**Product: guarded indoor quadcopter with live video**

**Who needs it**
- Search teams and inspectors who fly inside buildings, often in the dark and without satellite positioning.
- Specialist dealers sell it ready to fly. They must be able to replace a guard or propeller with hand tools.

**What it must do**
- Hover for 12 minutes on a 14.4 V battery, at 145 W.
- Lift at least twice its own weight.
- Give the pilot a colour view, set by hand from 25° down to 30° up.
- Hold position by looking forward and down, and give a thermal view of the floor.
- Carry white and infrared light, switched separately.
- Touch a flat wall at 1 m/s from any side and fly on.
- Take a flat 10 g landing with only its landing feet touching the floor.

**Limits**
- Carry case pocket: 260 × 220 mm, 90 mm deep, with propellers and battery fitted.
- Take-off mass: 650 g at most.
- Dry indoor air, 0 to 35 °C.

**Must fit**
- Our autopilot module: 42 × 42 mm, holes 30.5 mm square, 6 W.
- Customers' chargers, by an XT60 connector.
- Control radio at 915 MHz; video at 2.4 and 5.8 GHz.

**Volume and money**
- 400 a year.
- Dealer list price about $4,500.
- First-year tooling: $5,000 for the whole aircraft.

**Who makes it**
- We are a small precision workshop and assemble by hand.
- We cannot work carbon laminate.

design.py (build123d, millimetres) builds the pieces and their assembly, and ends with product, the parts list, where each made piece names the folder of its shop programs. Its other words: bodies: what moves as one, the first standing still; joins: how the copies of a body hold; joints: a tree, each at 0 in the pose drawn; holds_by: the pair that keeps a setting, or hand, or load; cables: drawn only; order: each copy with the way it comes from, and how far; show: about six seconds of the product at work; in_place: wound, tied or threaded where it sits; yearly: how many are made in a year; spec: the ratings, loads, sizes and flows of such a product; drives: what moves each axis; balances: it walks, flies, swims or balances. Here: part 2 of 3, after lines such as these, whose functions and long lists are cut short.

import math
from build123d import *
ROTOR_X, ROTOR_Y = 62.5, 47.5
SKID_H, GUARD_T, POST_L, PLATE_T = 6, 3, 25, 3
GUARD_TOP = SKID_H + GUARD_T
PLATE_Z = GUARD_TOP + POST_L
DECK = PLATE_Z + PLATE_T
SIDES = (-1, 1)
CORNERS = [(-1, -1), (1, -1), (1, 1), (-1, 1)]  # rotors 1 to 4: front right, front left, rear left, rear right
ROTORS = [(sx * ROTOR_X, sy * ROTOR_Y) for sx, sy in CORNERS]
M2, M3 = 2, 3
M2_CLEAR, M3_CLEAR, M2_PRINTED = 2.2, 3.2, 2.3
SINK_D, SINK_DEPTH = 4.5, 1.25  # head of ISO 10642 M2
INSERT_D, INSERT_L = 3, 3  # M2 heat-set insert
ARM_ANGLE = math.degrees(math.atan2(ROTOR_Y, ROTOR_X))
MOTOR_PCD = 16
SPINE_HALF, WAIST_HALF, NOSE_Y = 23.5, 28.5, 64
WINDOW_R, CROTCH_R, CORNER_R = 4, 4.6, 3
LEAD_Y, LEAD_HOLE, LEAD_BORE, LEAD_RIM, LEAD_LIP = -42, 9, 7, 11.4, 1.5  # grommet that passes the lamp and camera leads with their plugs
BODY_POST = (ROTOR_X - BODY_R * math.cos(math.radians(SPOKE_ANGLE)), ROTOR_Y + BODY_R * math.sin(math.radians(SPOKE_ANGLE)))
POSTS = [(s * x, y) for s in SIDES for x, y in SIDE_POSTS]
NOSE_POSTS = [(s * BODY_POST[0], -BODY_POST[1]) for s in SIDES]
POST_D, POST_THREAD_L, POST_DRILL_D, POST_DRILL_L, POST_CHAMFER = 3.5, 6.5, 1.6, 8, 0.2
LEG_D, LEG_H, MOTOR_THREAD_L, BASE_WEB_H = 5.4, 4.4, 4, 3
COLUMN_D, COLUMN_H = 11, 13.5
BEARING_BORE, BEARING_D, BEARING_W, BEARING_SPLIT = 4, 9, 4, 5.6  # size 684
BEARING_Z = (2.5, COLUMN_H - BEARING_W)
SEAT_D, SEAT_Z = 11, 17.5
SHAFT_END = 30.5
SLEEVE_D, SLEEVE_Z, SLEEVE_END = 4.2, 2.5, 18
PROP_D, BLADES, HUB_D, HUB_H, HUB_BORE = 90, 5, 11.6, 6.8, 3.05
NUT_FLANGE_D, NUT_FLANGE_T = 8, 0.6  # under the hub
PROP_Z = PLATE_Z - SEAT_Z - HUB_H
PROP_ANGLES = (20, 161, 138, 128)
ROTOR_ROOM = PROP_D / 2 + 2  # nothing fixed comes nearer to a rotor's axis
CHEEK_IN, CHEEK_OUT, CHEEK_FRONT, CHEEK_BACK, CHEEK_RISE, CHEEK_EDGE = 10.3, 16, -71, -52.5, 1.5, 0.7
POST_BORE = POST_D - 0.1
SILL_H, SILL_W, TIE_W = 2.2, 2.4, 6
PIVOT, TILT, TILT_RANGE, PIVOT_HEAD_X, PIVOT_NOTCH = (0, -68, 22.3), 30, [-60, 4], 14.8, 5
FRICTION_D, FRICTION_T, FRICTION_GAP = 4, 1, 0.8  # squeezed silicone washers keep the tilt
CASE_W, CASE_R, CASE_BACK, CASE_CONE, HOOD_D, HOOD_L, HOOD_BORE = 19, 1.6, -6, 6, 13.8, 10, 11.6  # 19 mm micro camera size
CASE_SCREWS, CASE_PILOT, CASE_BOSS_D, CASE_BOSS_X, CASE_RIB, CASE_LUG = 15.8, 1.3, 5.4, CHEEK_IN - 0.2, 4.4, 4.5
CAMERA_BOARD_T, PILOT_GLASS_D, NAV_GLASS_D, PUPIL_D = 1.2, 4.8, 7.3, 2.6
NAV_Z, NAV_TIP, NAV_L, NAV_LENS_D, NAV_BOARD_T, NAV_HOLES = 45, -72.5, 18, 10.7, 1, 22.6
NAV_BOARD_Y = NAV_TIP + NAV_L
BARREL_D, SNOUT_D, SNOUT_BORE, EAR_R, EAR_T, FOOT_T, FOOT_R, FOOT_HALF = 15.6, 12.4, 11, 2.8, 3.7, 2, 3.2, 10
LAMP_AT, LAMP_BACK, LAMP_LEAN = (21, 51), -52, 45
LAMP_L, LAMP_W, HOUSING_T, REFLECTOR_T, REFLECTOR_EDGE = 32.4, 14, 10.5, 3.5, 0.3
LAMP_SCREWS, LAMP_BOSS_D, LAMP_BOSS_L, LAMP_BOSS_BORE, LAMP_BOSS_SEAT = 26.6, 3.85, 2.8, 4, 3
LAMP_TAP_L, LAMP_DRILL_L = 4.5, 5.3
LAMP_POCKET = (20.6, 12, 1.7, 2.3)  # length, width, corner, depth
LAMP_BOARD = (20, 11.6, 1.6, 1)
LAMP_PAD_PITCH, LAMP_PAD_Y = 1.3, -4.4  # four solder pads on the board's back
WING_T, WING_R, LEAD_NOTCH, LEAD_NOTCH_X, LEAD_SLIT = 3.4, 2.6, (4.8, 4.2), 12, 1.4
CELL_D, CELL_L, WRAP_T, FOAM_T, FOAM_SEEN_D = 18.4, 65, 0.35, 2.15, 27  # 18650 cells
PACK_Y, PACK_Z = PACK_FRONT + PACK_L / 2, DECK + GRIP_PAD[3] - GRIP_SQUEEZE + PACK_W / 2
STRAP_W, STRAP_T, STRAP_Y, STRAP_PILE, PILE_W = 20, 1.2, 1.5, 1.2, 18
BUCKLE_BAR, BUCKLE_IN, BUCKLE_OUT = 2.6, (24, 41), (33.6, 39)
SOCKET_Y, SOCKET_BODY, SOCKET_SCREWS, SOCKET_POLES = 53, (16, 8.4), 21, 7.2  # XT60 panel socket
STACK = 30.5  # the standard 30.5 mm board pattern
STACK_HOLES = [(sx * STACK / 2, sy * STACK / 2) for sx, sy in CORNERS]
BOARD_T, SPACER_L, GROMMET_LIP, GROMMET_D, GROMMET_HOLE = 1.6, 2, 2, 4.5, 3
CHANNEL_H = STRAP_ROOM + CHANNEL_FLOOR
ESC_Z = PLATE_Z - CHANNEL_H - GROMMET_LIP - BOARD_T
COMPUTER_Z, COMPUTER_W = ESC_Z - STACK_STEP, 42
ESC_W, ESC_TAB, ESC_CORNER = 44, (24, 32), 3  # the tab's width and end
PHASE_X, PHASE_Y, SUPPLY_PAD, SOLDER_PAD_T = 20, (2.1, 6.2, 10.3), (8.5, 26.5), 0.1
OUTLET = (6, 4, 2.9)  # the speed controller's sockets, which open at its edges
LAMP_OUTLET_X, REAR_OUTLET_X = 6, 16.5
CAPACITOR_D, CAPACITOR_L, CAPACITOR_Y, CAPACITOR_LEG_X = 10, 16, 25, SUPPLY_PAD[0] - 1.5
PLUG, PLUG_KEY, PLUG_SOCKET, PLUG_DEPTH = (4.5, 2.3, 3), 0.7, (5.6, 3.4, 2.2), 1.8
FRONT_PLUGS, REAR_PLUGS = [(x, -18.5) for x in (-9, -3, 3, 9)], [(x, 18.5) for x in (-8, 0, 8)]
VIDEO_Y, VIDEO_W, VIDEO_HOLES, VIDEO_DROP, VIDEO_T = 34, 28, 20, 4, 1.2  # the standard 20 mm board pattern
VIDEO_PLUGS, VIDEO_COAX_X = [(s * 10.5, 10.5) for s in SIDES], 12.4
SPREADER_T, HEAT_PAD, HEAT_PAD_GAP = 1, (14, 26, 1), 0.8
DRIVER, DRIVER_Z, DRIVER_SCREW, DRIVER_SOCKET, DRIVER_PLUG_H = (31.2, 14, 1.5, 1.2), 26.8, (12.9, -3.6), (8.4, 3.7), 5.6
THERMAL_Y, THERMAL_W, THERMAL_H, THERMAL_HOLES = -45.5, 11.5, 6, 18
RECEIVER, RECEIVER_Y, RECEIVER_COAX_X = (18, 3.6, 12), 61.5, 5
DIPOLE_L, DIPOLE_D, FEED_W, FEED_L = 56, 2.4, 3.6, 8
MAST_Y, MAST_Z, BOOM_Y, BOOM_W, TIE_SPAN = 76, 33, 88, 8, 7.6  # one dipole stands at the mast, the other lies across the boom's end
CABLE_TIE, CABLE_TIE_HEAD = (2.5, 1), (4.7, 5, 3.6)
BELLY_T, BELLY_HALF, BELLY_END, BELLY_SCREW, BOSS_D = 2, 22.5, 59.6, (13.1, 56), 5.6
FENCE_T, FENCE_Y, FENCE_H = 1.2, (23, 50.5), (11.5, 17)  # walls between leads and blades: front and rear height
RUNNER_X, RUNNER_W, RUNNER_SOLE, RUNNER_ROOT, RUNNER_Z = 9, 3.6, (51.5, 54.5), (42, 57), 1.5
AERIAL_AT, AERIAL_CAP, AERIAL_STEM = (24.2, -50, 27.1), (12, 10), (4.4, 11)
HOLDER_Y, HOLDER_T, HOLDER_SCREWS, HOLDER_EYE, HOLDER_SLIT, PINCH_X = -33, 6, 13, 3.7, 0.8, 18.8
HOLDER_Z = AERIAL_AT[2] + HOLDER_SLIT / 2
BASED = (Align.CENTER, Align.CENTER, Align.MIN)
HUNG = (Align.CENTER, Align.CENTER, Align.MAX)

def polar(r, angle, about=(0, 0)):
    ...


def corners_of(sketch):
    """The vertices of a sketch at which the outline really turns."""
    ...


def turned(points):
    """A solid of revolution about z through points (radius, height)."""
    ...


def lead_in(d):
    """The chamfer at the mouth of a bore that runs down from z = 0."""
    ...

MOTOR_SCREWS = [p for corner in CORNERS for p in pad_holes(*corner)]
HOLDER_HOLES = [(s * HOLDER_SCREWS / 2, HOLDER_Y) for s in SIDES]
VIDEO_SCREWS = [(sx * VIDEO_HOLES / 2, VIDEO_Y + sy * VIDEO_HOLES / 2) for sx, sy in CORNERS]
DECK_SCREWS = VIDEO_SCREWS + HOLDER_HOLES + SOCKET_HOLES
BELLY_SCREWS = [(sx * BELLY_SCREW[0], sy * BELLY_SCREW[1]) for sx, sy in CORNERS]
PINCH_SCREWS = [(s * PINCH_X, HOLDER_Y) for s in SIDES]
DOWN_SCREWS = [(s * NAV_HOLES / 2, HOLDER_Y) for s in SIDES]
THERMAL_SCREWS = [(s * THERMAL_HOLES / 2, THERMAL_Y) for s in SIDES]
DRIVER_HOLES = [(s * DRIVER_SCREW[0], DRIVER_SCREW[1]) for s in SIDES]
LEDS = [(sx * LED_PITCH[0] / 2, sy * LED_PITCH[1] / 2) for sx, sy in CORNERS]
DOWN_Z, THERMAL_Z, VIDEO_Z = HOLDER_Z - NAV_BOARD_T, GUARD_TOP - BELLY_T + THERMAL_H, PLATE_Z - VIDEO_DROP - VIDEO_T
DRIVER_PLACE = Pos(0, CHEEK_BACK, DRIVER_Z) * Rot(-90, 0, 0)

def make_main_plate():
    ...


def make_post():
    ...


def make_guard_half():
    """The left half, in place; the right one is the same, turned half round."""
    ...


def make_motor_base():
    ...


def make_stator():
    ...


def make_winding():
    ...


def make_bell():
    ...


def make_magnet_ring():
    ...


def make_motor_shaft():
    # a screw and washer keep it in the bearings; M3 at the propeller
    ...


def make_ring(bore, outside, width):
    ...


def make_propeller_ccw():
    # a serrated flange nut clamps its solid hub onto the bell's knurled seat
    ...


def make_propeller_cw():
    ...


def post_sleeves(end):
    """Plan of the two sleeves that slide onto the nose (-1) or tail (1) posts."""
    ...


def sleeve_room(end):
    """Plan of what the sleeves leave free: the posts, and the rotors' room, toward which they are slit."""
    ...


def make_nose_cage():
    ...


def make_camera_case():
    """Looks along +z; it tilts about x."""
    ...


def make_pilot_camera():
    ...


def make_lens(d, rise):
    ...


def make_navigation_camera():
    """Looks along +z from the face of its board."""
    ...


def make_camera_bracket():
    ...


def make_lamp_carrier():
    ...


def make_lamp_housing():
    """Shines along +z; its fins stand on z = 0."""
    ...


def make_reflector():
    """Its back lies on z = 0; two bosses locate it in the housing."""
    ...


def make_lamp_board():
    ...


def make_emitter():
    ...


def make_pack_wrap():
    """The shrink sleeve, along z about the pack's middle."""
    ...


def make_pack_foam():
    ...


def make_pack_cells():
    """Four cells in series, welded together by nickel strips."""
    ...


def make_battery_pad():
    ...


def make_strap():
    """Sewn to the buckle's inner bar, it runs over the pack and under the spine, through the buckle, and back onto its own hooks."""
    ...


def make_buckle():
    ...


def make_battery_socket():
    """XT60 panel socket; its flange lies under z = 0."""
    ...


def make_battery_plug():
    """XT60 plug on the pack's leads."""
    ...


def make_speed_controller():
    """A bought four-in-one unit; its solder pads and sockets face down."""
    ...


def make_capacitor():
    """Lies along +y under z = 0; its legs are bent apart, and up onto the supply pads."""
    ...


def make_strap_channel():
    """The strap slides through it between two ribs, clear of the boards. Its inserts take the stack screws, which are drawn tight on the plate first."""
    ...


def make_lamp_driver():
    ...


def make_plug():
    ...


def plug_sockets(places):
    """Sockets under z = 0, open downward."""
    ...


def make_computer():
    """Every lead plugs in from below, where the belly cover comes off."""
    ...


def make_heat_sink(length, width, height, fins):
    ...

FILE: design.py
def make_video_transmitter():
    """Its sockets face down, its hot chips up to the spreader."""
    sockets = plug_sockets(VIDEO_PLUGS)
    with BuildPart() as unit:
        with BuildSketch():
            RectangleRounded(VIDEO_W, VIDEO_W, 2)
        extrude(amount=VIDEO_T)
        with Locations((0, 0, VIDEO_T)):
            Box(14, 17, VIDEO_DROP - HEAT_PAD_GAP - SPREADER_T, align=BASED)  # shielded radio
        with Locations(*[(s * VIDEO_COAX_X, 0) for s in SIDES]):
            Cylinder(1.3, 2, align=HUNG)  # U.FL sockets, with their plugs on
        add(sockets)
    return unit.part


def make_heat_spreader():
    """The transmitter's lid. Its four tapped bosses bear on the plate at z = 0, and so set the squeeze of the pad."""
    with BuildPart() as spreader:
        with BuildSketch(Plane.XY.offset(-HEAT_PAD_GAP)):
            RectangleRounded(VIDEO_W, VIDEO_W, 2)
        extrude(amount=-SPREADER_T)
        with GridLocations(VIDEO_HOLES, VIDEO_HOLES, 2, 2):
            Cylinder(2.4, VIDEO_DROP, align=HUNG)
            Cylinder(M2 / 2, VIDEO_DROP, align=HUNG, mode=Mode.SUBTRACT)
    return spreader.part


def make_heat_pad():
    with BuildPart() as pad:
        Box(*HEAT_PAD, align=BASED)
    return pad.part


def make_thermal_camera():
    """Looks down from the face of its board."""
    with BuildPart() as camera:
        with BuildSketch():
            SlotCenterToCenter(THERMAL_HOLES, 5)
            RectangleRounded(THERMAL_W + 0.5, THERMAL_W + 0.5, 0.5)
            with GridLocations(THERMAL_HOLES, 0, 2, 1):
                Circle(M2_CLEAR / 2, mode=Mode.SUBTRACT)
        extrude(amount=1)
        Box(THERMAL_W, THERMAL_W, THERMAL_H - 0.5, align=HUNG)
        Cylinder(3, THERMAL_H, align=HUNG)
        with Locations((-3, 4, 1)):
            Box(5, 3, 1.4, align=BASED)  # socket
    return camera.part


def make_receiver():
    with BuildPart() as receiver:
        Box(*RECEIVER, align=HUNG)
        fillet(receiver.edges().filter_by(Axis.Z), 0.8)
    return receiver.part


def make_dipole():
    with BuildPart() as dipole:
        Cylinder(DIPOLE_D / 2, DIPOLE_L)
        Box(FEED_W, FEED_W, FEED_L)
    return dipole.part


def make_cable_tie():
    """Drawn tight round a dipole's feed block, which lies about z, and the tail mount's bar in front of it."""
    width, t = CABLE_TIE
    with BuildPart() as tie:
        with BuildSketch():
            with Locations((0, (FEED_W - TIE_SPAN) / 2)):
                RectangleRounded(FEED_W + 2 * t, TIE_SPAN + 2 * t, t)
                Rectangle(FEED_W, TIE_SPAN, mode=Mode.SUBTRACT)
        extrude(amount=width / 2, both=True)
        with Locations((0, FEED_W / 2)):
            Box(CABLE_TIE_HEAD[1], CABLE_TIE_HEAD[2], CABLE_TIE_HEAD[0], align=(Align.CENTER, Align.MIN, Align.CENTER))
    return tie.part


def make_video_aerial():
    (d, h), (stem_d, stem_l) = AERIAL_CAP, AERIAL_STEM
    with BuildPart() as aerial:
        Cylinder(d / 2, h, align=HUNG)
        fillet(aerial.edges().filter_by(GeomType.CIRCLE), 1.2)
        Cylinder(stem_d / 2, h + stem_l, align=HUNG)
    return aerial.part


def make_aerial_holder():
    """A slit eye at each end pinches an aerial's stem; the downward camera hangs under the middle."""
    x, z = AERIAL_AT[::2]
    with BuildPart() as holder:
        with BuildSketch(Plane.XZ.offset(-HOLDER_Y)):
            Polygon((0, PLATE_Z), (0, HOLDER_Z), (x, HOLDER_Z), polar(HOLDER_EYE, 40, (x, z)), (SPINE_HALF - 0.5, PLATE_Z), align=None)
            with Locations((x, z)):
                Circle(HOLDER_EYE)
                Rectangle(x - PINCH_X + BOSS_D / 2, HOLDER_EYE, align=(Align.MAX, Align.MAX))
                Circle(AERIAL_STEM[0] / 2, mode=Mode.SUBTRACT)
                Rectangle(x - PINCH_X + BOSS_D, HOLDER_SLIT, align=(Align.MAX, Align.CENTER), mode=Mode.SUBTRACT)
            mirror(about=Plane.YZ)
            with Locations((0, HOLDER_Z)):  # room for the camera's socket and lead
                RectangleRounded(7, 5, 1, mode=Mode.SUBTRACT)
        extrude(amount=HOLDER_T / 2, both=True)
        with Locations(*[(x, y, PLATE_Z) for x, y in HOLDER_HOLES + PINCH_SCREWS]):
            Cylinder(INSERT_D / 2, INSERT_L + 1, align=HUNG, mode=Mode.SUBTRACT)
        with Locations(*[(x, y, PLATE_Z) for x, y in PINCH_SCREWS]):
            Hole(M2_PRINTED / 2)
        with Locations(*[(x, y, HOLDER_Z) for x, y in DOWN_SCREWS]):
            Cylinder(INSERT_D / 2, INSERT_L + 1, align=BASED, mode=Mode.SUBTRACT)
        with Locations(*[Plane(origin=(s * x, HOLDER_Y - HOLDER_T / 2, z), z_dir=(0, -1, 0)) for s in SIDES]):
            lead_in(AERIAL_STEM[0])
    return holder.part


def make_belly_cover():
    """It carries nothing wired. Its walls keep the leads from the blades; in a hard landing its runners meet the floor before shafts and lenses do."""
    floor = GUARD_TOP - BELLY_T
    with BuildPart() as belly:
        with BuildSketch(Plane.XY.offset(floor)) as plan:
            Rectangle(2 * BELLY_HALF, 2 * BELLY_END)
            with Locations(*ROTORS):
                Circle(ROTOR_ROOM, mode=Mode.SUBTRACT)
            fillet(corners_of(plan), 2)
            with GridLocations(5.6, 0, 7, 1):  # air for the computer
                SlotOverall(32, 3.6, rotation=90, mode=Mode.SUBTRACT)
            with Locations((0, VIDEO_Y)):
                with GridLocations(5.6, 0, 3, 1):
                    SlotOverall(16, 3.6, rotation=90, mode=Mode.SUBTRACT)
            with Locations((0, HOLDER_Y)):
                Circle(SNOUT_BORE / 2 + 0.1, mode=Mode.SUBTRACT)
            with Locations((0, THERMAL_Y)):
                Rectangle(THERMAL_W + 0.6, THERMAL_W + 0.6, mode=Mode.SUBTRACT)
            with Locations((0, (THERMAL_Y + HOLDER_Y) / 2)):
                Rectangle(SNOUT_BORE - 3, HOLDER_Y - THERMAL_Y, mode=Mode.SUBTRACT)
        extrude(amount=BELLY_T)
        with BuildSketch(Plane.XY.offset(GUARD_TOP)):  # thinner between the rear walls
            with Locations((0, (FENCE_Y[0] + RUNNER_ROOT[0]) / 2)):
                RectangleRounded(2 * BELLY_SCREW[0], RUNNER_ROOT[0] - FENCE_Y[0], CORNER_R)
        extrude(amount=FENCE_T - BELLY_T, mode=Mode.SUBTRACT)
        with Locations((0, HOLDER_Y, GUARD_TOP)):
            lead_in(SNOUT_BORE + 0.2)
        for end, height in zip(SIDES, FENCE_H):
            with BuildSketch(Plane.XY.offset(GUARD_TOP)):
                with Locations(*[(s * ROTOR_X, end * ROTOR_Y) for s in SIDES]):
                    Circle(ROTOR_ROOM + FENCE_T)
                    Circle(ROTOR_ROOM, mode=Mode.SUBTRACT)
                with Locations((0, end * sum(FENCE_Y) / 2)):
                    Rectangle(2 * BELLY_HALF, FENCE_Y[1] - FENCE_Y[0], mode=Mode.INTERSECT)
            extrude(amount=height)
        with BuildSketch(*[Plane.YZ.offset(s * RUNNER_X) for s in SIDES]) as runners:
            Polygon((RUNNER_ROOT[0], floor), (RUNNER_SOLE[0], RUNNER_Z), (RUNNER_SOLE[1], RUNNER_Z), (RUNNER_ROOT[1], floor), align=None)
            fillet(runners.vertices().group_by(Axis.Y)[0], 1)
            mirror(about=Plane.YZ)
        extrude(amount=RUNNER_W / 2, both=True)
        with Locations(*[Plane(origin=(x, y, floor), z_dir=(0, 0, -1)) for x, y in BELLY_SCREWS]):
            CounterSinkHole(M2_PRINTED / 2, SINK_D / 2, BELLY_T + 1, 90)
    return belly.part


def make_tail_mount():
    sleeves, room = post_sleeves(1), sleeve_room(1)
    length, thick, height = RECEIVER
    wall = thick + 3.2
    back, slot = RECEIVER_Y + wall / 2, (CABLE_TIE[1] + 0.6, CABLE_TIE[0] + 0.6)
    to_slot = TIE_SPAN - FEED_W / 2 + slot[0] / 2
    with BuildPart() as tail:
        with BuildSketch(Plane.XY.offset(GUARD_TOP)):
            add(sleeves)
            with Locations((0, RECEIVER_Y)):
                Rectangle(2 * (CHEEK_IN + 5), wall)
        extrude(amount=POST_L)
        with Locations((0, RECEIVER_Y, GUARD_TOP)):  # sill over the rear runners
            Box(2 * BELLY_SCREW[0], RECEIVER_Y + CHEEK_BACK, 2 * SILL_H, align=(Align.CENTER, Align.MAX, Align.MIN))
        with Locations(*[(x, y, GUARD_TOP) for x, y in BELLY_SCREWS if y > 0]):
            Cylinder(BOSS_D / 2, INSERT_L + 3, align=BASED)
            Cylinder(INSERT_D / 2, INSERT_L + 3, align=BASED, mode=Mode.SUBTRACT)
        with BuildSketch(Plane.XY.offset(GUARD_TOP)):  # boom, with a hole for the upright dipole's lower arm
            with Locations((0, back)):
                Rectangle(BOOM_W, BOOM_Y - FEED_W / 2 - back, align=(Align.CENTER, Align.MIN))
            with Locations((0, MAST_Y)):
                Circle(DIPOLE_D / 2 + 0.3, mode=Mode.SUBTRACT)
            with Locations((0, BOOM_Y - to_slot)):
                Rectangle(*slot[::-1], mode=Mode.SUBTRACT)
        extrude(amount=FEED_W)
        with BuildSketch(Plane.YZ):  # mast
            with Locations((back, GUARD_TOP)):
                Rectangle(MAST_Y - FEED_W / 2 - back, MAST_Z + FEED_L / 2 - GUARD_TOP, align=(Align.MIN, Align.MIN))
            with Locations((MAST_Y - to_slot, MAST_Z)):
                Rectangle(*slot, mode=Mode.SUBTRACT)
        extrude(amount=FEED_W / 2, both=True)
        with BuildSketch(Plane.XY.offset(GUARD_TOP)):
            add(room)
        extrude(amount=POST_L, mode=Mode.SUBTRACT)
        with Locations(*[(x, -y, PLATE_Z) for x, y in NOSE_POSTS]):
            lead_in(POST_BORE)
        with Locations((0, RECEIVER_Y, PLATE_Z)):  # the receiver's pocket, with slots for its leads
            Box(length + 0.4, thick + 0.4, height, align=HUNG, mode=Mode.SUBTRACT)
            with Locations((0, -thick, 0)):
                Box(length - 5, 2 * thick, height, align=HUNG, mode=Mode.SUBTRACT)
            with Locations(*[(s * RECEIVER_COAX_X, wall / 2) for s in SIDES]):
                Box(2, wall, height, align=HUNG, mode=Mode.SUBTRACT)
        with BuildSketch(Plane.XZ.offset(-RECEIVER_Y)):  # air leaves here
            with Locations((0, GUARD_TOP + 8)):
                with GridLocations(14, 0, 2, 1):
                    SlotOverall(6.5, 5, rotation=90)
        extrude(amount=wall / 2, both=True, mode=Mode.SUBTRACT)
    return tail.part


def make_grommet(bore, hole, outside, lip, panel):
    r = outside / 2
    return turned([(bore / 2, -lip), (r, -lip), (r, 0), (hole / 2, 0), (hole / 2, panel), (r, panel), (r, panel + lip), (bore / 2, panel + lip)])


# ---------------------------------------------------------------- fasteners

def make_screw(kind, d, length):
    head = {"cap": [(0.95 * d, 0), (0.95 * d, 0.9 * d), (0.87 * d, d), (0, d)],
            "button": [(0.95 * d, 0), (0.95 * d, 0.08 * d), (0.86 * d, 0.23 * d), (0.66 * d, 0.42 * d), (0.42 * d, 0.55 * d), (0, 0.55 * d)],
            "pan": [(0.95 * d, 0), (0.95 * d, 0.4 * d), (0.8 * d, 0.65 * d), (0.55 * d, 0.8 * d), (0, 0.8 * d)],
            "micro": [(0.75 * d, 0), (0.75 * d, 0.2 * d), (0.65 * d, 0.3 * d), (0, 0.3 * d)],
            "wafer": [(d, 0), (d, 0.2 * d), (0.9 * d, 0.3 * d), (0, 0.3 * d)],
            "sunk": [(SINK_D / 2 - 0.01, 0), (0, 0)]}[kind]
    neck = -SINK_DEPTH + 0.01 if kind == "sunk" else 0
    top = head[-1][1]
    with BuildPart() as screw:
        with BuildSketch(Plane.XZ):
            Polygon((0, -length), (0.38 * d, -length), (d / 2, 0.12 * d - length), (d / 2, neck), *head, align=None)
        revolve(axis=Axis.Z)
        with BuildSketch(Plane.XY.offset(top)):
            if kind in ("pan", "micro", "wafer"):
                Rectangle(d, d / 4)
                Rectangle(d / 4, d)
            else:
                RegularPolygon({"cap": 0.375, "button": 0.335, "sunk": 0.325}[kind] * d, 6, major_radius=False)
        extrude(amount=-0.4 * d, mode=Mode.SUBTRACT)
    return screw.part


def make_lock_nut(d, flats, body, collar, flange=None):
    with BuildPart() as nut:
        with BuildSketch():
            RegularPolygon(flats / 2, 6, major_radius=False)
        extrude(amount=body)
        with Locations((0, 0, body)):
            Cone(0.47 * flats, 0.4 * flats, collar, align=BASED)
        if flange:
            Cylinder(flange[0] / 2, flange[1], align=BASED)
        Hole(d / 2)
    return nut.part


def make_insert():
    with BuildPart() as insert:
        Cylinder(INSERT_D / 2, INSERT_L, align=HUNG)
        Cylinder(M2 / 2, INSERT_L, align=HUNG, mode=Mode.SUBTRACT)
    return insert.part


# ---------------------------------------------------------------- places

FLIP, FORWARD = Rot(180, 0, 0), Rot(90, 0, 0)
MOTORS = [Pos(x, y, PLATE_Z) * Rot(0, 0, math.degrees(math.atan2(-y, -x))) * FLIP for x, y in ROTORS]
PROPS = [Pos(x, y, PROP_Z) * Rot(0, 0, a) for (x, y), a in zip(ROTORS, PROP_ANGLES)]
PILOT = Pos(*PIVOT) * Rot(90 - TILT, 0, 0)
NAV_CAMERAS = [Pos(0, NAV_BOARD_Y, NAV_Z) * FORWARD, Pos(0, HOLDER_Y, DOWN_Z) * FLIP]
LAMPS = [Pos(s * LAMP_AT[0], LAMP_BACK, LAMP_AT[1]) * FORWARD * Rot(0, 0, -s * LAMP_LEAN) for s in SIDES]
LAMP_FLOOR = HOUSING_T - LAMP_POCKET[3]
PACK = Pos(0, PACK_Y, PACK_Z) * FORWARD
AERIALS = [Pos(s * AERIAL_AT[0], *AERIAL_AT[1:]) * FORWARD for s in SIDES]
DIPOLES = [Pos(0, MAST_Y, MAST_Z), Pos(0, BOOM_Y, GUARD_TOP + FEED_W / 2) * Rot(0, 90, 0)]
PLUG_SEAT = PLUG_SOCKET[2] - PLUG_DEPTH
PLUGS = [Pos(x, VIDEO_Y + y, VIDEO_Z - PLUG_SEAT) for x, y in VIDEO_PLUGS] + [Pos(x, y, COMPUTER_Z - PLUG_SEAT) for x, y in FRONT_PLUGS + REAR_PLUGS]
BOARD_SCREWS = [*[Pos(x, y, THERMAL_Z + 1) for x, y in THERMAL_SCREWS], *[DRIVER_PLACE * Pos(x, y, DRIVER[3]) for x, y in DRIVER_HOLES], *[Pos(x, y, DOWN_Z) * FLIP for x, y in DOWN_SCREWS]]
INSERTS = [(host, place) for host, places in {
    "Camera case-1": [PILOT * Rot(0, s * 90, 0) * Pos(0, 0, CASE_BOSS_X) for s in SIDES],
    "Lamp carrier-1": [NAV_CAMERAS[0] * Pos(s * NAV_HOLES / 2, 0, -NAV_BOARD_T) for s in SIDES],
    "Aerial holder-1": [Pos(x, y, PLATE_Z) for x, y in HOLDER_HOLES + PINCH_SCREWS] + [Pos(x, y, HOLDER_Z) * FLIP for x, y in DOWN_SCREWS],
    "Nose cage-1": [*[Pos(x, y, GUARD_TOP) * FLIP for x, y in BELLY_SCREWS[:2]], *[Pos(x, y, THERMAL_Z) for x, y in THERMAL_SCREWS], *[DRIVER_PLACE * Pos(x, y) for x, y in DRIVER_HOLES]],
    "Tail mount-1": [Pos(x, y, GUARD_TOP) * FLIP for x, y in BELLY_SCREWS[2:]],
    "Strap channel-1": [Pos(x, y, PLATE_Z) for x, y in STACK_HOLES],
}.items() for place in places]

if __name__ == "__main__":
    post, guard, insert = make_post(), make_guard_half(), make_insert()
    base, stator, winding, bell, magnets, shaft = make_motor_base(), make_stator(), make_winding(), make_bell(), make_magnet_ring(), make_motor_shaft()
    outer_ring, inner_ring = make_ring(BEARING_SPLIT + 0.2, BEARING_D, BEARING_W), make_ring(BEARING_BORE, BEARING_SPLIT, BEARING_W)
    ccw, cw = make_propeller_ccw(), make_propeller_cw()
    navigation, fisheye, aerial, dipole = make_navigation_camera(), make_lens(NAV_GLASS_D, 0.9), make_video_aerial(), make_dipole()
    housing, reflector, lamp_board, emitter = make_lamp_housing(), make_reflector(), make_lamp_board(), make_emitter()
    foam, grommet, spacer = make_pack_foam(), make_grommet(M2, GROMMET_HOLE, GROMMET_D, GROMMET_LIP, BOARD_T), make_ring(M2_CLEAR, 4, SPACER_L)
    cap4, cap8, cap10, cap14 = (make_screw("cap", M2, length) for length in (4, 8, 10, 14))
    sunk5, sunk6, sunk25 = (make_screw("sunk", M2, length) for length in (5, 6, 25))
    plug, cable_tie, pad = make_plug(), make_cable_tie(), make_battery_pad()
    washer, wafer = make_ring(M2, FRICTION_D, FRICTION_T), make_screw("wafer", M2, 8)
    button, pan, tapping = make_screw("button", M3, 6), make_screw("pan", M2, 8), make_screw("micro", 1.6, 6)

    prop_nut, stack_nut = make_lock_nut(M3, 5.5, 2.8, 1.4, (NUT_FLANGE_D, NUT_FLANGE_T)), make_lock_nut(M2, 4, 1.6, 0.6)
    buckle_lean = math.degrees(math.atan2(BUCKLE_IN[1] - BUCKLE_OUT[1], BUCKLE_OUT[0] - BUCKLE_IN[0]))
    assembly = Compound(children=[
        Pos(0, 0, PLATE_Z) * make_main_plate(),  # Main plate-1
        *[Pos(x, y, GUARD_TOP) * post for x, y in POSTS],  # Post
        *[Pos(x, y, DECK) * cap8 for x, y in POSTS if (x, y) not in NOSE_POSTS],  # Post screw
        *[Pos(x, y, DECK + FOOT_T) * cap8 for x, y in NOSE_POSTS],  # Post screw
        *[Rot(0, 0, turn) * guard for turn in (180, 0)],  # Guard half
        *[Pos(x, y, SKID_H) * FLIP * wafer for x, y in POSTS],  # Guard screw
        *[m * base for m in MOTORS],  # Motor base
        *[m * stator for m in MOTORS],  # Motor stator
        *[m * winding for m in MOTORS],  # Motor winding
        *[m * Pos(0, 0, z) * outer_ring for m in MOTORS for z in BEARING_Z],  # Motor bearing outer ring
        *[m * Pos(0, 0, z) * inner_ring for m in MOTORS for z in BEARING_Z],  # Motor bearing inner ring
        *[m * shaft for m in MOTORS],  # Motor shaft
        *[m * bell for m in MOTORS],  # Motor bell
        *[m * magnets for m in MOTORS],  # Motor magnets
        *[Pos(x, y, DECK) * button for x, y in MOTOR_SCREWS],  # Motor screw
        *[p * ccw for p in PROPS[::2]],  # Propeller CCW
        *[p * cw for p in PROPS[1::2]],  # Propeller CW
        *[p * FLIP * prop_nut for p in PROPS],  # Propeller nut
        Pos() * make_nose_cage(),  # Nose cage-1
        PILOT * make_camera_case(),  # Camera case-1
        PILOT * make_pilot_camera(),  # Pilot camera-1
        PILOT * Pos(0, 0, HOOD_L - 1.2) * make_lens(PILOT_GLASS_D, 0.6),  # Pilot lens-1
        *[PILOT * Pos(sx * CASE_SCREWS / 2, sy * CASE_SCREWS / 2, CASE_BACK - CAMERA_BOARD_T) * FLIP * tapping for sx, sy in CORNERS],  # Case screw
        *[PILOT * Rot(0, s * 90, 0) * Pos(0, 0, PIVOT_HEAD_X - FRICTION_T) * washer for s in SIDES],  # Friction washer
        *[PILOT * Rot(0, s * 90, 0) * Pos(0, 0, PIVOT_HEAD_X) * cap8 for s in SIDES],  # Pivot screw
        Pos() * make_camera_bracket(),  # Camera bracket-1
        Pos() * make_lamp_carrier(),  # Lamp carrier-1
        *[c * navigation for c in NAV_CAMERAS],  # Navigation camera
        *[c * Pos(0, 0, NAV_L) * fisheye for c in NAV_CAMERAS],  # Navigation lens
        *[NAV_CAMERAS[0] * Pos(s * NAV_HOLES / 2, 0, EAR_T) * pan for s in SIDES],  # Bracket screw
        *[lamp * housing for lamp in LAMPS],  # Lamp housing
        *[lamp * Pos(0, 0, HOUSING_T) * reflector for lamp in LAMPS],  # Reflector
        LAMPS[0] * Pos(0, 0, LAMP_FLOOR) * lamp_board,  # Infrared lamp board-1
        LAMPS[1] * Pos(0, 0, LAMP_FLOOR) * lamp_board,  # White lamp board-1
        *[LAMPS[0] * Pos(x, y, LAMP_FLOOR + LAMP_BOARD[3]) * emitter for x, y in LEDS],  # Infrared emitter
        *[LAMPS[1] * Pos(x, y, LAMP_FLOOR + LAMP_BOARD[3]) * emitter for x, y in LEDS],  # White emitter
        *[lamp * Pos(s * LAMP_SCREWS / 2, 0, -WING_T) * FLIP * cap14 for lamp in LAMPS for s in SIDES],  # Lamp screw
        Pos(0, LEAD_Y, PLATE_Z) * make_grommet(LEAD_BORE, LEAD_HOLE, LEAD_RIM, LEAD_LIP, PLATE_T),  # Lead grommet-1
        *[Pos(0, s * STACK / 2, DECK) * pad for s in SIDES],  # Battery pad
        PACK * make_pack_wrap(),  # Battery wrap-1
        PACK * make_pack_cells(),  # Battery cells-1
        *[PACK * Rot(turn, 0, 0) * Pos(0, 0, CELL_L / 2) * foam for turn in (0, 180)],  # Battery foam
        Pos(0, STRAP_Y, 0) * make_strap(),  # Strap-1
        Pos(BUCKLE_IN[0], STRAP_Y, BUCKLE_IN[1]) * Rot(0, buckle_lean, 0) * make_buckle(),  # Buckle-1
        Pos(0, SOCKET_Y, PLATE_Z) * make_battery_socket(),  # Battery socket-1
        Pos(0, SOCKET_Y, PLATE_Z) * make_battery_plug(),  # Battery plug-1
        *[Pos(x, y, DECK) * sunk6 for x, y in DECK_SCREWS],  # Deck screw
        Pos(0, 0, ESC_Z) * make_speed_controller(),  # Speed controller-1
        Pos(0, CAPACITOR_Y, ESC_Z) * make_capacitor(),  # Capacitor-1
        DRIVER_PLACE * make_lamp_driver(),  # Lamp driver-1
        Pos(0, 0, COMPUTER_Z) * make_computer(),  # Computer-1
        Pos(0, 0, COMPUTER_Z - 1.2) * FLIP * make_heat_sink(22, 26, 6, 9),  # Computer heat sink-1
        *[Pos(x, y, z) * grommet for z in (ESC_Z, COMPUTER_Z) for x, y in STACK_HOLES],  # Grommet
        *[Pos(x, y, COMPUTER_Z + BOARD_T + GROMMET_LIP) * spacer for x, y in STACK_HOLES],  # Spacer
        Pos(0, 0, PLATE_Z - CHANNEL_H) * make_strap_channel(),  # Strap channel-1
        *[Pos(x, y, DECK) * sunk25 for x, y in STACK_HOLES],  # Stack screw
        *[Pos(x, y, COMPUTER_Z - GROMMET_LIP) * FLIP * stack_nut for x, y in STACK_HOLES],  # Stack nut
        Pos() * make_aerial_holder(),  # Aerial holder-1
        AERIALS[0] * aerial,  # Right video aerial-1
        AERIALS[1] * aerial,  # Left video aerial-1
        *[Pos(x, y, AERIAL_AT[2] - HOLDER_EYE) * FLIP * cap10 for x, y in PINCH_SCREWS],  # Pinch screw
        Pos() * make_tail_mount(),  # Tail mount-1
        Pos(0, RECEIVER_Y, PLATE_Z) * make_receiver(),  # Receiver-1
        Pos() * make_belly_cover(),  # Belly cover-1
        *[Pos(x, y, GUARD_TOP - BELLY_T) * FLIP * sunk5 for x, y in BELLY_SCREWS],  # Belly screw
        Pos(0, VIDEO_Y, VIDEO_Z) * make_video_transmitter(),  # Video transmitter-1
        Pos(0, VIDEO_Y, PLATE_Z) * make_heat_spreader(),  # Video heat sink-1
        Pos(0, VIDEO_Y, PLATE_Z - HEAT_PAD_GAP) * make_heat_pad(),  # Thermal pad-1
        Pos(0, THERMAL_Y, THERMAL_Z) * make_thermal_camera(),  # Thermal camera-1
        *[place * dipole for place in DIPOLES],  # Dipole
        *[place * cable_tie for place in DIPOLES],  # Cable tie
        *[place * plug for place in PLUGS],  # Plug
        *[place * insert for _, place in INSERTS],  # Insert
        *[place * cap4 for place in BOARD_SCREWS],  # Board screw
    ])


def copies(name, numbers):
    return [f"{name}-{n}" for n in numbers]


def upto(count, first=1):
    return range(first, first + count)


def point(place, *xyz):
    return [round(v, 2) for v in (place * Pos(*xyz)).position]


def tapped(d, pitch, places, z0, z1, male=False):
    return [{"male": male, "d": d, "pitch": pitch, "from": [x, y, z0], "to": [x, y, z1]} for x, y in places]


def motor_fixed(n):
    return [f"Motor base-{n}", f"Motor stator-{n}", f"Motor winding-{n}", *copies("Motor bearing outer ring", upto(2, 2 * n - 1))]


def motor_turning(n):
    return [f"Motor bell-{n}", f"Motor magnets-{n}", f"Motor shaft-{n}", *copies("Motor bearing inner ring", upto(2, 2 * n - 1))]


def propeller(n):
    return f"Propeller {'CCW' if n % 2 else 'CW'}-{(n + 1) // 2}"


def inserts_into(host):
    """The steps that melt a piece's inserts in, each along its own axis."""
    return [{"put": [f"Insert-{n}"], "from": point(Location((0, 0, 0), place.orientation), 0, 0, 1), "travel": 6} for n, (piece, place) in enumerate(INSERTS, 1) if piece == host]


def cable(d, finish, *points):
    """Points on the frame, unless one names its body."""
    return {"d": d, "finish": finish, "through": [list(p) if isinstance(p[0], str) else ["frame", list(p)] for p in points]}


def pair(d, finish, *points, first_on="frame"):
    """Two leads side by side: one of this finish, and a black return."""
    way = [Vector(*p) for p in points]
    heads = [(way[min(k + 1, len(way) - 1)] - way[max(k - 1, 0)]).normalized() for k in range(len(way))]
    asides = [(Vector(1, 0, 0) - head * head.X).normalized() * 0.55 * d for head in heads]
    leads = [[[round(v, 2) for v in p + aside * s] for p, aside in zip(way, asides)] for s in SIDES]
    return [cable(d, colour, (first_on, lead[0]), *lead[1:]) for colour, lead in zip((finish, BLACK), leads)]


def motor_lead(sx, sy, k):
    """One of three wires: out of the sleeve, under the arm and onto its pad."""
    reach, aside = math.hypot(ROTOR_X, ROTOR_Y), (k - 1) * 1.55
    under_arm = [(*polar(aside, ARM_ANGLE + 90, polar(r, ARM_ANGLE)), PLATE_Z - drop) for r, drop in ((reach - SLEEVE_END, SLEEVE_Z), (52, 2), (42, 2))]
    lying = ESC_Z - 0.85
    way = under_arm + [(PHASE_X + 9 - 1.6 * k, 16 + 1.6 * k, lying + 4), (PHASE_X + 5.4 - 0.9 * k, PHASE_Y[k] + 2.6 - 0.2 * k, lying + 0.15 * k), (PHASE_X, PHASE_Y[k], lying)]
    return cable(1.5, "black rubber", *[(sx * x, sy * y, z) for x, y, z in way])


def into_plug(n, dx, dy):
    """A lead's last bend, up into plug n; it comes from the way dx, dy."""
    x, y, z = point(PLUGS[n - 1], 0, 0, -PLUG[2])
    bend = 3.8
    return [(round(x + out * dx, 2), round(y + out * dy, 2), round(z - down, 2)) for out, down in (polar(bend, angle, (bend, 0)) for angle in (95, 135, 180))]


def driver_socket(s):
    """A lead's end at the lamp driver: the supply (0), or a lamp (-1, 1)."""
    return [point(DRIVER_PLACE, s * DRIVER_SOCKET[0], DRIVER_SOCKET[1], DRIVER[3] + out) for out in (DRIVER_PLUG_H, DRIVER_PLUG_H / 4)]


def lamp_lead(n, s):
    under_board = [point(LAMPS[n], 0, y, LAMP_FLOOR - 0.6) for y in (LAMP_PAD_Y, -LAMP_W / 2)]
    return pair(0.9, "#3c1212 plastic", *under_board, (s * 13.4, -58, 42), (s * LEAD_NOTCH_X, -53.6, DECK + 3), (s * 11.6, -48.8, DECK + 3), (s * 8, -45, DECK + 4.8), (s * 3.8, LEAD_Y - 0.4, DECK + 4),
                (s * 1.7, LEAD_Y + 0.6, DECK), (s * 1.8, LEAD_Y + 0.8, PLATE_Z - 1.8), (s * 4.8, -40.6, 27.8), (s * 7.6, -42, 24.2), *driver_socket(s))


def aerial_lead(s):
    """Inward from the stem, and aft between the two boards, inside the stack screws."""
    x, y, z = AERIAL_AT
    between = ESC_Z - 2.9
    way = [(x, y + AERIAL_CAP[1] + AERIAL_STEM[1], z), (23, -25.4, 25.6), (19, -23.2, 23), (14, -21, between), (11.2, -15, between), (11.2, 0, between), (11.2, 15, between), (12.3, 23, between),
           (13, 28.5, 24.6), (VIDEO_COAX_X + 0.4, VIDEO_Y - 1.2, VIDEO_Z - 1.2)]
    return cable(1.1, "black plastic", *[(s * x, y, z) for x, y, z in way])


def supply_lead(s, finish):
    """Down from the socket's cup, round a bend and up onto its pad: long enough to be soldered on the bench."""
    bend, cup, (x, y) = 11, PLATE_Z - 7.5, SUPPLY_PAD
    arc = [(s * (SOCKET_POLES / 2 + spread * (x - SOCKET_POLES / 2)), *polar(bend, angle, (SOCKET_Y - bend, cup))) for spread, angle in ((0, 0), (0.15, -29), (0.45, -58), (0.78, -87), (0.96, -112))]
    return cable(3.2, finish, *arc, (s * x, y, ESC_Z - 1.7))


def pack_lead(s, finish, crest):
    """Out of the pack's end, round a quarter circle and down into the plug."""
    bend = 14.5
    arc = [(s * (2 + k * 0.4), *polar(bend, angle, (SOCKET_Y - bend, crest - bend))) for k, angle in enumerate((97, 65, 32, 0))]
    return cable(3.6, finish, *arc, (s * SOCKET_POLES / 2, SOCKET_Y, PLATE_Z + 17))


MOTOR = "brushless outrunner motor 2305, 2400 KV, 14.4 V, 30 A peak, 12 slots, 14 poles, shaft M3"
BATTERY = "lithium-ion battery pack 4S1P 18650, 14.4 V 3 Ah, 35 A, with fuse, protection board and 14 AWG leads"
PILOT_CAMERA = "colour camera module 4 MP, 19 x 19, with lens"
NAV_CAMERA = "global-shutter fisheye camera module"
COMPUTER = "autopilot computer module 42 x 42, 8 cores, 2 inertial sensors, barometer, 5 V 6 W, with heat sink"
VIDEO = "digital video transmitter module 2.4 and 5.8 GHz, 28 x 28, 14.4 V 4 W, with heat spreader"
SPEED_CONTROLLER = ("four-in-one brushless speed controller 30.5 x 30.5, 25 V, 4 x 40 A, 55 A burst, with current sensor and limit, stall and heat cut-out, "
                    "5 V 5 A converter, two fused pack outlets and two logic outputs")
PROPELLER = "five-blade propeller 90 mm, 3 mm bore, balanced"
STRAP = "hook-and-loop strap 20 x 300 with buckle"
BLACK, RED, PRINT_BLACK = "black plastic", "red plastic", "#202022 plastic"
PATCHED_M2X8 = {"material": "stainless steel 304", "finish": "stainless steel", "grams": 0.3, "threads": tapped(M2, 0.4, [(0, 0)], 0, -8, True)}
ROTOR_NUMBERS = upto(4)
OUTLET_Z, RECEIVER_LEAD_Z = ESC_Z - OUTLET[2] / 2, PLATE_Z - RECEIVER[2] + 3
RPM = 6  # degrees a second

product = {
    "name": "Guarded quadcopter",
    "yearly": 400,
    "pieces": {
        "Main plate": {"folder": "main_plate", "material": "aluminium 7075-T6", "finish": "black anodised"},
        "Post": {"folder": "post", "material": "aluminium 6061-T6", "finish": "black anodised", "threads": tapped(M2, 0.4, [(0, 0)], 0, POST_THREAD_L) + tapped(M2, 0.4, [(0, 0)], POST_L, POST_L - POST_THREAD_L)},
        "Guard half": {"folder": "guard_half", "material": "PA12", "finish": PRINT_BLACK},
        "Nose cage": {"folder": "nose_cage", "material": "ASA", "finish": PRINT_BLACK},
        "Camera case": {"folder": "camera_case", "material": "PETG", "finish": PRINT_BLACK},
        "Camera bracket": {"folder": "camera_bracket", "material": "ASA", "finish": PRINT_BLACK},
        "Lamp carrier": {"folder": "lamp_carrier", "material": "ASA", "finish": PRINT_BLACK},
        "Aerial holder": {"folder": "aerial_holder", "material": "PETG", "finish": PRINT_BLACK},
        "Strap channel": {"folder": "strap_channel", "material": "ASA", "finish": PRINT_BLACK},
        "Belly cover": {"folder": "belly_cover", "material": "PA12", "finish": PRINT_BLACK},
        "Tail mount": {"folder": "tail_mount", "material": "PETG", "finish": PRINT_BLACK},
        "Lamp housing": {"folder": "lamp_housing", "material": "aluminium 6061-T6", "finish": "black anodised"},
        "Reflector": {"folder": "reflector", "material": "aluminium 6061-T6", "finish": "black anodised", "inside": "polished aluminium",
                      "threads": tapped(M2, 0.4, [(s * LAMP_SCREWS / 2, 0) for s in SIDES], -LAMP_BOSS_L, LAMP_TAP_L - LAMP_BOSS_L)},
        "Infrared lamp board": {"folder": "infrared_lamp_board", "material": "FR4", "finish": "green plastic"},
        "White lamp board": {"folder": "white_lamp_board", "material": "FR4", "finish": "white plastic"},
        "Lamp driver": {"folder": "lamp_driver", "material": "FR4", "finish": "black plastic"},
        "Battery pad": {"folder": "battery_pad", "material": "rubber", "finish": "black rubber"},
        "Motor base": {"bought": MOTOR, "material": "aluminium 7075", "finish": "black anodised", "grams": 2.6,
                       "threads": tapped(M3, 0.5, [polar(MOTOR_PCD / 2, 45 + 90 * k) for k in range(4)], 0, MOTOR_THREAD_L)},
        "Motor stator": {"bought": MOTOR, "material": "silicon steel", "finish": "#4f7a34 paint", "grams": 6.3},
        "Motor winding": {"bought": MOTOR, "material": "copper", "finish": "copper", "grams": 5.2},
        "Motor bearing outer ring": {"bought": MOTOR, "material": "steel", "finish": "steel", "grams": 0.7},
        "Motor bearing inner ring": {"bought": MOTOR, "material": "steel", "finish": "steel", "grams": 0.3},
        "Motor shaft": {"bought": MOTOR, "material": "steel", "finish": "steel", "grams": 2.2, "threads": tapped(M3, 0.5, [(0, 0)], SEAT_Z + HUB_H - 2, SHAFT_END, True)},
        "Motor bell": {"bought": MOTOR, "material": "aluminium and steel", "finish": "black anodised", "grams": 6.4},
        "Motor magnets": {"bought": MOTOR, "material": "neodymium", "finish": "nickel", "grams": 3.8},
        "Propeller CCW": {"bought": f"{PROPELLER}, anticlockwise", "material": "PC", "finish": "#1c1a70 plastic", "grams": 3.4},
        "Propeller CW": {"bought": f"{PROPELLER}, clockwise", "material": "PC", "finish": "#1c1a70 plastic", "grams": 3.4},
        "Speed controller": {"bought": SPEED_CONTROLLER, "material": "FR4", "finish": BLACK, "grams": 14},
        "Capacitor": {"bought": "hybrid polymer capacitor 470 uF 35 V, 10 x 16, 4 A ripple", "material": "aluminium", "finish": "aluminium", "grams": 2},
        "Pilot camera": {"bought": PILOT_CAMERA, "material": "plastic", "finish": "#08080a plastic", "grams": 5},
        "Pilot lens": {"bought": PILOT_CAMERA, "material": "glass", "finish": "#26332f plastic", "grams": 0.1},
        "Navigation camera": {"bought": NAV_CAMERA, "material": "plastic", "finish": "#101012 plastic", "grams": 3},
        "Navigation lens": {"bought": NAV_CAMERA, "material": "glass", "finish": "#7d7f82 plastic", "grams": 0.2},
        "Thermal camera": {"bought": "thermal camera module 160 x 120", "material": "plastic", "finish": BLACK, "grams": 2},
        "Infrared emitter": {"bought": "infrared LED 3535, 850 nm, 1 W", "material": "silicone", "finish": "#b9c2c0 plastic", "grams": 0.04},
        "White emitter": {"bought": "white LED 3535, 1 W", "material": "silicone", "finish": "#f7cf12 plastic", "grams": 0.04},
        "Battery wrap": {"bought": BATTERY, "material": "PVC", "finish": "#0e0e10 gloss paint", "grams": 8},
        "Battery cells": {"bought": BATTERY, "material": "steel", "finish": "#b98aa8 plastic", "grams": 190},
        "Battery foam": {"bought": BATTERY, "material": "foam", "finish": "black foam", "grams": 0.4},
        "Battery plug": {"bought": "XT60 plug, female, 60 A", "material": "nylon", "finish": "yellow plastic", "grams": 4},
        "Battery socket": {"bought": "XT60 panel socket, male, 60 A", "material": "nylon", "finish": "yellow plastic", "grams": 4.5,
                           "threads": tapped(M2, 0.4, [(s * SOCKET_SCREWS / 2, 0) for s in SIDES], 0, -3.5)},
        "Strap": {"bought": STRAP, "material": "fabric", "finish": "#1e1e20 fabric", "grams": 6},
        "Buckle": {"bought": STRAP, "material": "steel", "finish": "blackened steel", "grams": 2.5},
        "Computer": {"bought": COMPUTER, "material": "FR4", "finish": "#14301f plastic", "grams": 11},
        "Computer heat sink": {"bought": COMPUTER, "material": "aluminium", "finish": "black anodised", "grams": 4},
        "Video transmitter": {"bought": VIDEO, "material": "FR4", "finish": "#14301f plastic", "grams": 5},
        "Video heat sink": {"bought": VIDEO, "material": "aluminium", "finish": "aluminium", "grams": 2.5,
                            "threads": tapped(M2, 0.4, [(x, y - VIDEO_Y) for x, y in VIDEO_SCREWS], 0, -VIDEO_DROP)},
        "Thermal pad": {"bought": "thermal pad 14 x 26 x 1, 5 W/mK", "material": "silicone", "finish": "grey rubber", "grams": 1},
        "Plug": {"bought": "keyed wire plug, crimped on its lead", "material": "nylon", "finish": "white plastic", "grams": 0.03},
        "Cable tie": {"bought": "nylon tie 2.5 wide, drawn round a square bar", "material": "nylon", "finish": BLACK, "grams": 0.15},
        "Receiver": {"bought": "dual 915 MHz control receiver module, 5 V", "material": "FR4", "finish": BLACK, "grams": 1.6},
        "Dipole": {"bought": "915 MHz coil-loaded T antenna, 56 long, U.FL", "material": "plastic", "finish": BLACK, "grams": 1.2},
        "Right video aerial": {"bought": "stub video antenna 12 mm, black, U.FL", "material": "plastic", "finish": "#303134 plastic", "grams": 1.5},
        "Left video aerial": {"bought": "stub video antenna 12 mm, blue, U.FL", "material": "plastic", "finish": "#1f47a8 plastic", "grams": 1.5},
        "Grommet": {"bought": "silicone damping grommet M2 for a 3 mm hole", "material": "silicone", "finish": "blue rubber", "grams": 0.07},
        "Lead grommet": {"bought": "rubber grommet for a 9 mm hole, 9 x 7, 3 mm panel", "material": "rubber", "finish": "black rubber", "grams": 0.4},
        "Spacer": {"bought": "round spacer M2 x 2, bore 2.2, outside 4, nylon", "material": "pa6", "finish": BLACK, "grams": 0.02},
        # Screws without a patch or lock nut get medium thread lock where they run in metal
        "Post screw": {"bought": "ISO4762 M2x8", "finish": "stainless steel"},
        "Guard screw": {"bought": "wafer head screw M2 x 8, head 4 x 0.6, with thread lock patch", **PATCHED_M2X8},
        "Motor screw": {"bought": "ISO7380 M3x6", "finish": "nickel"},
        "Propeller nut": {"bought": "nylon-insert lock nut M3 with serrated flange 8", "material": "steel", "finish": "blackened steel", "grams": 0.7, "threads": tapped(M3, 0.5, [(0, 0)], 0, 2.8)},
        # Its low head passes under the plate's nose as the camera tilts down
        "Case screw": {"bought": "thread-forming micro screw 1.6 x 6 for plastics, low pan head 2.4 x 0.5", "material": "steel", "finish": "zinc steel", "grams": 0.1,
                       "threads": tapped(1.6, -0.64, [(0, 0)], 0, -6, True)},
        "Friction washer": {"bought": "silicone washer 2 x 4 x 1, 60 Shore A", "material": "silicone", "finish": "black rubber", "grams": 0.01},
        "Pivot screw": {"bought": "socket cap screw M2 x 8 with nylon locking patch", **PATCHED_M2X8},
        "Bracket screw": {"bought": "ISO7045 M2x8", "finish": "stainless steel"},
        "Lamp screw": {"bought": "ISO4762 M2x14", "finish": "blackened steel"},
        "Pinch screw": {"bought": "ISO4762 M2x10", "finish": "blackened steel"},
        "Deck screw": {"bought": "ISO10642 M2x6", "finish": "stainless steel"},
        "Stack screw": {"bought": "ISO10642 M2x25", "finish": "stainless steel"},
        "Stack nut": {"bought": "ISO10511 M2"},
        "Belly screw": {"bought": "ISO10642 M2x5", "finish": "stainless steel"},
        "Board screw": {"bought": "ISO4762 M2x4", "finish": "stainless steel"},
        "Insert": {"bought": "INSERT M2x3"},
    },
    "bodies": {
        "frame": ["Main plate-1"],
        **{f"rotor {n}": [*motor_turning(n), propeller(n), f"Propeller nut-{n}"] for n in ROTOR_NUMBERS},
        "camera": ["Camera case-1", "Pilot camera-1", "Pilot lens-1", *copies("Case screw", upto(4)), *copies("Insert", upto(2)), *copies("Friction washer", upto(2)), *copies("Pivot screw", upto(2))],
    },
    "joins": [
        *[[f"Battery pad-{n}", "Main plate-1", "glue"] for n in upto(2)],
        ["Pilot lens-1", "Pilot camera-1", "glue"],  # the front glass comes fixed in its barrel
        *[[f"Pivot screw-{n}", f"Insert-{n}", "glue"] for n in upto(2)],  # the patch locks the thread, yet lets the friction be set again
        *[[f"Battery foam-{n}", "Battery cells-1", "glue"] for n in upto(2)],  # self-adhesive
        ["Receiver-1", "Tail mount-1", "glue"],  # foam tape
        ["Infrared lamp board-1", "Lamp housing-1", "glue"],  # thermal adhesive
        ["White lamp board-1", "Lamp housing-2", "glue"],
        *[[f"{colour} emitter-{n}", f"{colour} lamp board-1", "solder"] for colour in ("Infrared", "White") for n in upto(4)],
        *[[f"{side} video aerial-1", "Aerial holder-1", "clamp"] for side in ("Right", "Left")],
        *[[f"Cable tie-{n}", held, "tie"] for n in upto(2) for held in (f"Dipole-{n}", "Tail mount-1")],
        *[[f"Post-{n}", "Nose cage-1" if y < 0 else "Tail mount-1", "press"] for n, (x, y) in enumerate(POSTS, 1) if (abs(x), abs(y)) == BODY_POST],
        ["Capacitor-1", "Speed controller-1", "solder"],  # its can is bedded on the board in silicone
        ["Thermal pad-1", "Video heat sink-1", "glue"],  # self-adhesive
        *[[f"Plug-{n}", "Video transmitter-1" if n <= len(VIDEO_PLUGS) else "Computer-1", "press"] for n in upto(len(PLUGS))],  # held by their contacts, they pull out by hand
        ["Battery plug-1", "Battery socket-1", "press"],  # its sprung contacts hold it, and it pulls out by hand
        ["Strap-1", "Battery wrap-1", "tie"],  # drawn tight through the buckle and closed by its hooks
        # The inserts are knurled and melted in
        *[[f"Insert-{n}", host, "press"] for n, (host, _) in enumerate(INSERTS, 1)],
    ],
    "joints": [
        *[{"name": f"rotor {n}", "type": "hinge", "on": "frame", "moves": f"rotor {n}", "at": [x, y, PLATE_Z - COLUMN_H / 2], "axis": [0, 0, 1 if n % 2 else -1]} for n, (x, y) in enumerate(ROTORS, 1)],
        {"name": "camera tilt", "type": "hinge", "on": "frame", "moves": "camera", "at": list(PIVOT), "axis": [-1, 0, 0], "range": TILT_RANGE, "holds_by": ["Friction washer-1", "Nose cage-1"]},
    ],
    # 2400 rpm a volt gives 4 mN m an ampere: 12 A rated, 30 A peak. A rotor lifts its 1.5 N near 12,400 rpm and 5.3 A, and 3.5 N near 18,500 rpm and 12 A.
    # Peak torque and top speed are each motor's own, for the moments in which one rotor speeds up and another slows. The speed controller holds
    # the sum of all four to 33 A from the pack, about 19,000 rpm and 2.4 times the weight, and switches a blocked rotor off
    "drives": [{"joint": f"rotor {n}", "by": [f"Motor stator-{n}", f"Motor bell-{n}"], "rated": 0.048, "peak": 0.12, "speed": 30000 * RPM, "brake": False} for n in ROTOR_NUMBERS],
    "balances": True,

    # Supply rails
    #   pack, 14.4 V (16.8 full), 11 A in hover, 35 A at most: two 14 AWG leads, XT60 plug and socket, two 14 AWG leads to the speed controller,
    #     which measures and limits the current; the capacitor lies across its input, beside its own ceramics
    #   5 V, 5 A, from the speed controller's converter: a lead with the serial line to the computer, which feeds cameras and receiver
    #   pack voltage, 0.5 A, from a fused outlet of the speed controller: four cores, with the two lamps' signals, to the lamp driver,
    #     where they end in a five-way JST SH plug that is too wide for the lamps' four-way sockets
    #   two lamp currents of 0.5 A from the lamp driver: four cores to each lamp, two of them for the thermistor that dims it when it is hot
    # Motors 1 to 4, 30 A peak: a 40 A bridge each in the speed controller, three 20 AWG wires; position is read from the back-EMF, braking is electrical
    # Cameras: a lead of micro-coaxial cores each to the computer. Inertial sensors and barometer are on the computer
    # Video transmitter: pack voltage from the other fused outlet, data from the computer, two coaxial leads to its aerials; the plate is its heat sink
    # Receiver: four-core lead to the computer, two coaxial leads to the crossed dipoles behind the tail
    # Stop: the radio's kill switch ends the serial commands, and the bridges switch off; the plug cuts everything.
    #   A lost link or a low pack stops nothing: the computer holds its place, then flies back along its path or lands
    # Leads of more than two cores are drawn as two bundles, and only the plugs at computer and transmitter are drawn
    "cables": [
        *[motor_lead(sx, sy, k) for sx, sy in CORNERS for k in range(3)],
        pack_lead(-1, "#f0481c rubber", 73.8), pack_lead(1, "black rubber", 68),
        supply_lead(-1, "red rubber"), supply_lead(1, "black rubber"),
        # Speed controller to computer, to transmitter and to lamp driver
        *pair(1, RED, (-REAR_OUTLET_X, ESC_W / 2, OUTLET_Z), (-16.4, 25.6, 22.2), (-15.4, 27.6, 17), (-13.2, 25.2, 11.6), *into_plug(7, -0.6, 0.8)),
        *pair(0.9, RED, (REAR_OUTLET_X, ESC_W / 2, OUTLET_Z), (16, 28, 22.4), (13.8, 35.5, 21.2), *into_plug(2, 0.4, -0.9)),
        *pair(0.9, RED, (LAMP_OUTLET_X, -ESC_W / 2, OUTLET_Z), (7.2, -27, 22.8), (8, -33, 21.6), (6, -38.8, 21.4), (1.6, -41.6, 22.6), *driver_socket(0)),
        *[lead for n, s in enumerate(SIDES) for lead in lamp_lead(n, s)],
        # Cameras: the leads run beside the downward camera's barrel, in lanes that are open from below. The pilot camera's wave gives what the tilt takes up, with some to spare
        *pair(0.9, BLACK, point(PILOT, 4.6, 3, CASE_BACK - CAMERA_BOARD_T - 1.6), (5.4, -55.8, 17.8), (4.4, -51, 16.2), (4.6, -46.6, 18.2), (7.6, -42.6, 17.6), (10.6, -39.6, 12.6),
              (12.4, -36.4, 12.2), (13, -31.8, 16.4), (11.6, -28.4, 16.2), (9.8, -25.6, 12), *into_plug(6, 0.1, -1), first_on="camera"),
        *pair(0.9, BLACK, point(NAV_CAMERAS[0], 0, 0, -NAV_BOARD_T - 1.5), (0, -47.5, NAV_Z - 0.6), (0, -44.4, 41.4), (0, LEAD_Y - 1.6, DECK), (0, LEAD_Y - 1.4, PLATE_Z - 2), (-1.2, -41.6, 26.6), (-3.8, -40.4, 21.6),
              (-7.2, -36.4, 18.6), (-7.6, -31, 15), (-5.4, -26, 11.2), *into_plug(4, -0.2, -1)),
        *pair(0.9, BLACK, (0, HOLDER_Y + 1.5, HOLDER_Z + 0.9), (0, -27.4, HOLDER_Z + 0.9), (0, -24.6, 25.2), (0.6, -24.8, 19), (1.8, -25.4, 13.6), *into_plug(5, -0.1, -1)),
        *pair(0.9, BLACK, (-5.5, THERMAL_Y + 4, THERMAL_Z + 1.8), (-8.6, -38.6, 14.4), (-10.4, -33, 12.6), (-10.2, -26.6, 10.6), *into_plug(3, -0.1, -1)),
        # Transmitter and receiver to computer
        *pair(0.9, BLACK, *into_plug(1, -0.4, -0.9)[::-1], (-12.8, 37, 19.4), (-10, 32, 14), (-3.6, 26, 10.6), *into_plug(8, -0.3, 0.95)),
        *pair(0.9, RED, (0, RECEIVER_Y - RECEIVER[1] / 2, RECEIVER_LEAD_Z), (0, 56.8, 23), (0, 55, 17.4), (1, 49.5, 13.2), (4, 40, 11.4), (7.4, 28, 10.4), *into_plug(9, 0, 1)),
        *[aerial_lead(s) for s in SIDES],
        cable(1.1, "black plastic", (RECEIVER_COAX_X, RECEIVER_Y + RECEIVER[1] / 2, RECEIVER_LEAD_Z), (5.6, 68, 25.8), (6, 72.4, 27.8), (4.6, 75, 29.3), point(DIPOLES[0], FEED_W / 2, 0, -3)),
        cable(1.1, "black plastic", (-RECEIVER_COAX_X, RECEIVER_Y + RECEIVER[1] / 2, RECEIVER_LEAD_Z), (-4.8, 68, 24), (-3.8, 76, 19.6), (-3.2, 83.4, 17), (-3, 86.6, 15), point(DIPOLES[1], -FEED_W / 2, 0, -3)),
    ],
    "order": [
        {"put": ["Main plate-1"]},
        {"put": ["Lead grommet-1"], "from": [0, 0, 1], "travel": 8},
        *[{"put": motor_fixed(n) + motor_turning(n), "from": [0, 0, -1], "travel": 20} for n in ROTOR_NUMBERS],
        {"put": copies("Motor screw", upto(16)), "from": [0, 0, 1], "travel": 10},
        {"group": "video", "steps": [
            {"put": ["Video transmitter-1", "Video heat sink-1"]},
            {"put": ["Thermal pad-1"], "from": [0, 0, 1], "travel": 5},
            {"put": copies("Plug", (1, 2)), "from": [0, 0, -1], "travel": 6}]},
        {"put": ["@video"], "from": [0, 0, -1], "travel": 15},
        {"group": "aerials", "steps": [
            {"put": ["Aerial holder-1"]},
            *inserts_into("Aerial holder-1"),
            {"put": ["Right video aerial-1", "Left video aerial-1"], "from": [0, -1, 0], "travel": 14},
            {"put": copies("Pinch screw", upto(2)), "from": [0, 0, -1], "travel": 12}]},
        {"put": ["@aerials"], "from": [0, 0, -1], "travel": 20},
        {"put": copies("Deck screw", upto(6)), "from": [0, 0, 1], "travel": 10},
        {"group": "channel", "steps": [{"put": ["Strap channel-1"]}, *inserts_into("Strap channel-1")]},
        {"put": ["@channel"], "from": [0, 0, -1], "travel": 15},
        {"put": copies("Stack screw", upto(4)), "from": [0, 0, 1], "travel": 30},
        {"put": copies("Battery pad", upto(2)), "from": [0, 0, 1], "travel": 10},
        # The capacitor, and the socket on its two leads, are soldered to the speed controller on the bench; the motor wires follow from below, once it is up
        {"group": "speed controller", "steps": [
            {"put": ["Speed controller-1"]},
            {"put": ["Capacitor-1"], "from": [0, 0, -1], "travel": 8},
            {"put": copies("Grommet", upto(4)), "from": [0, 0, 1], "travel": 6}]},
        {"put": ["@speed controller"], "from": [0, 0, -1], "travel": 25},
        {"put": ["Battery socket-1"], "from": [0, 0, -1], "travel": 10},
        {"put": copies("Deck screw", (7, 8)), "from": [0, 0, 1], "travel": 10},
        {"put": copies("Spacer", upto(4)), "from": [0, 0, -1], "travel": 20},
        {"group": "computer", "steps": [{"put": ["Computer-1", "Computer heat sink-1"]}, {"put": copies("Grommet", upto(4, 5)), "from": [0, 0, 1], "travel": 6}]},
        {"put": ["@computer"], "from": [0, 0, -1], "travel": 20},
        {"put": copies("Stack nut", upto(4)), "from": [0, 0, -1], "travel": 10},
        {"group": "upper camera", "steps": [
            {"put": ["Lamp carrier-1"]},
            *inserts_into("Lamp carrier-1"),
            {"put": ["Navigation camera-1", "Navigation lens-1"], "from": [0, -1, 0], "travel": 10},
            {"put": ["Camera bracket-1"], "from": [0, -1, 0], "travel": 22},
            {"put": copies("Bracket screw", upto(2)), "from": [0, -1, 0], "travel": 20}]},
        {"put": ["@upper camera"], "from": [0, 0, 1], "travel": 20},
        {"put": copies("Post", upto(14)), "from": [0, 0, -1], "travel": 15},
        {"put": copies("Post screw", upto(14)), "from": [0, 0, 1], "travel": 12},
        *[step for n, colour in enumerate(("Infrared", "White"), 1) for out in ([0, -1, 0],) for step in (
            {"group": f"{colour} lamp", "steps": [
                {"put": [f"{colour} lamp board-1"]},
                {"put": copies(f"{colour} emitter", upto(4)), "from": out, "travel": 8},
                {"put": [f"Lamp housing-{n}"], "from": [0, 1, 0], "travel": 8},
                {"put": [f"Reflector-{n}"], "from": out, "travel": 8}]},
            {"put": [f"@{colour} lamp"], "from": out, "travel": 25},
            {"put": copies("Lamp screw", upto(2, 2 * n - 1)), "from": [0, 1, 0], "travel": 16})],
        {"group": "pilot camera", "steps": [
            {"put": ["Camera case-1"]},
            *inserts_into("Camera case-1"),
            {"put": ["Pilot camera-1", "Pilot lens-1"], "from": point(Rot(90 - TILT, 0, 0), 0, 0, -1), "travel": 20},
            {"put": copies("Case screw", upto(4)), "from": point(Rot(90 - TILT, 0, 0), 0, 0, -1), "travel": 10}]},
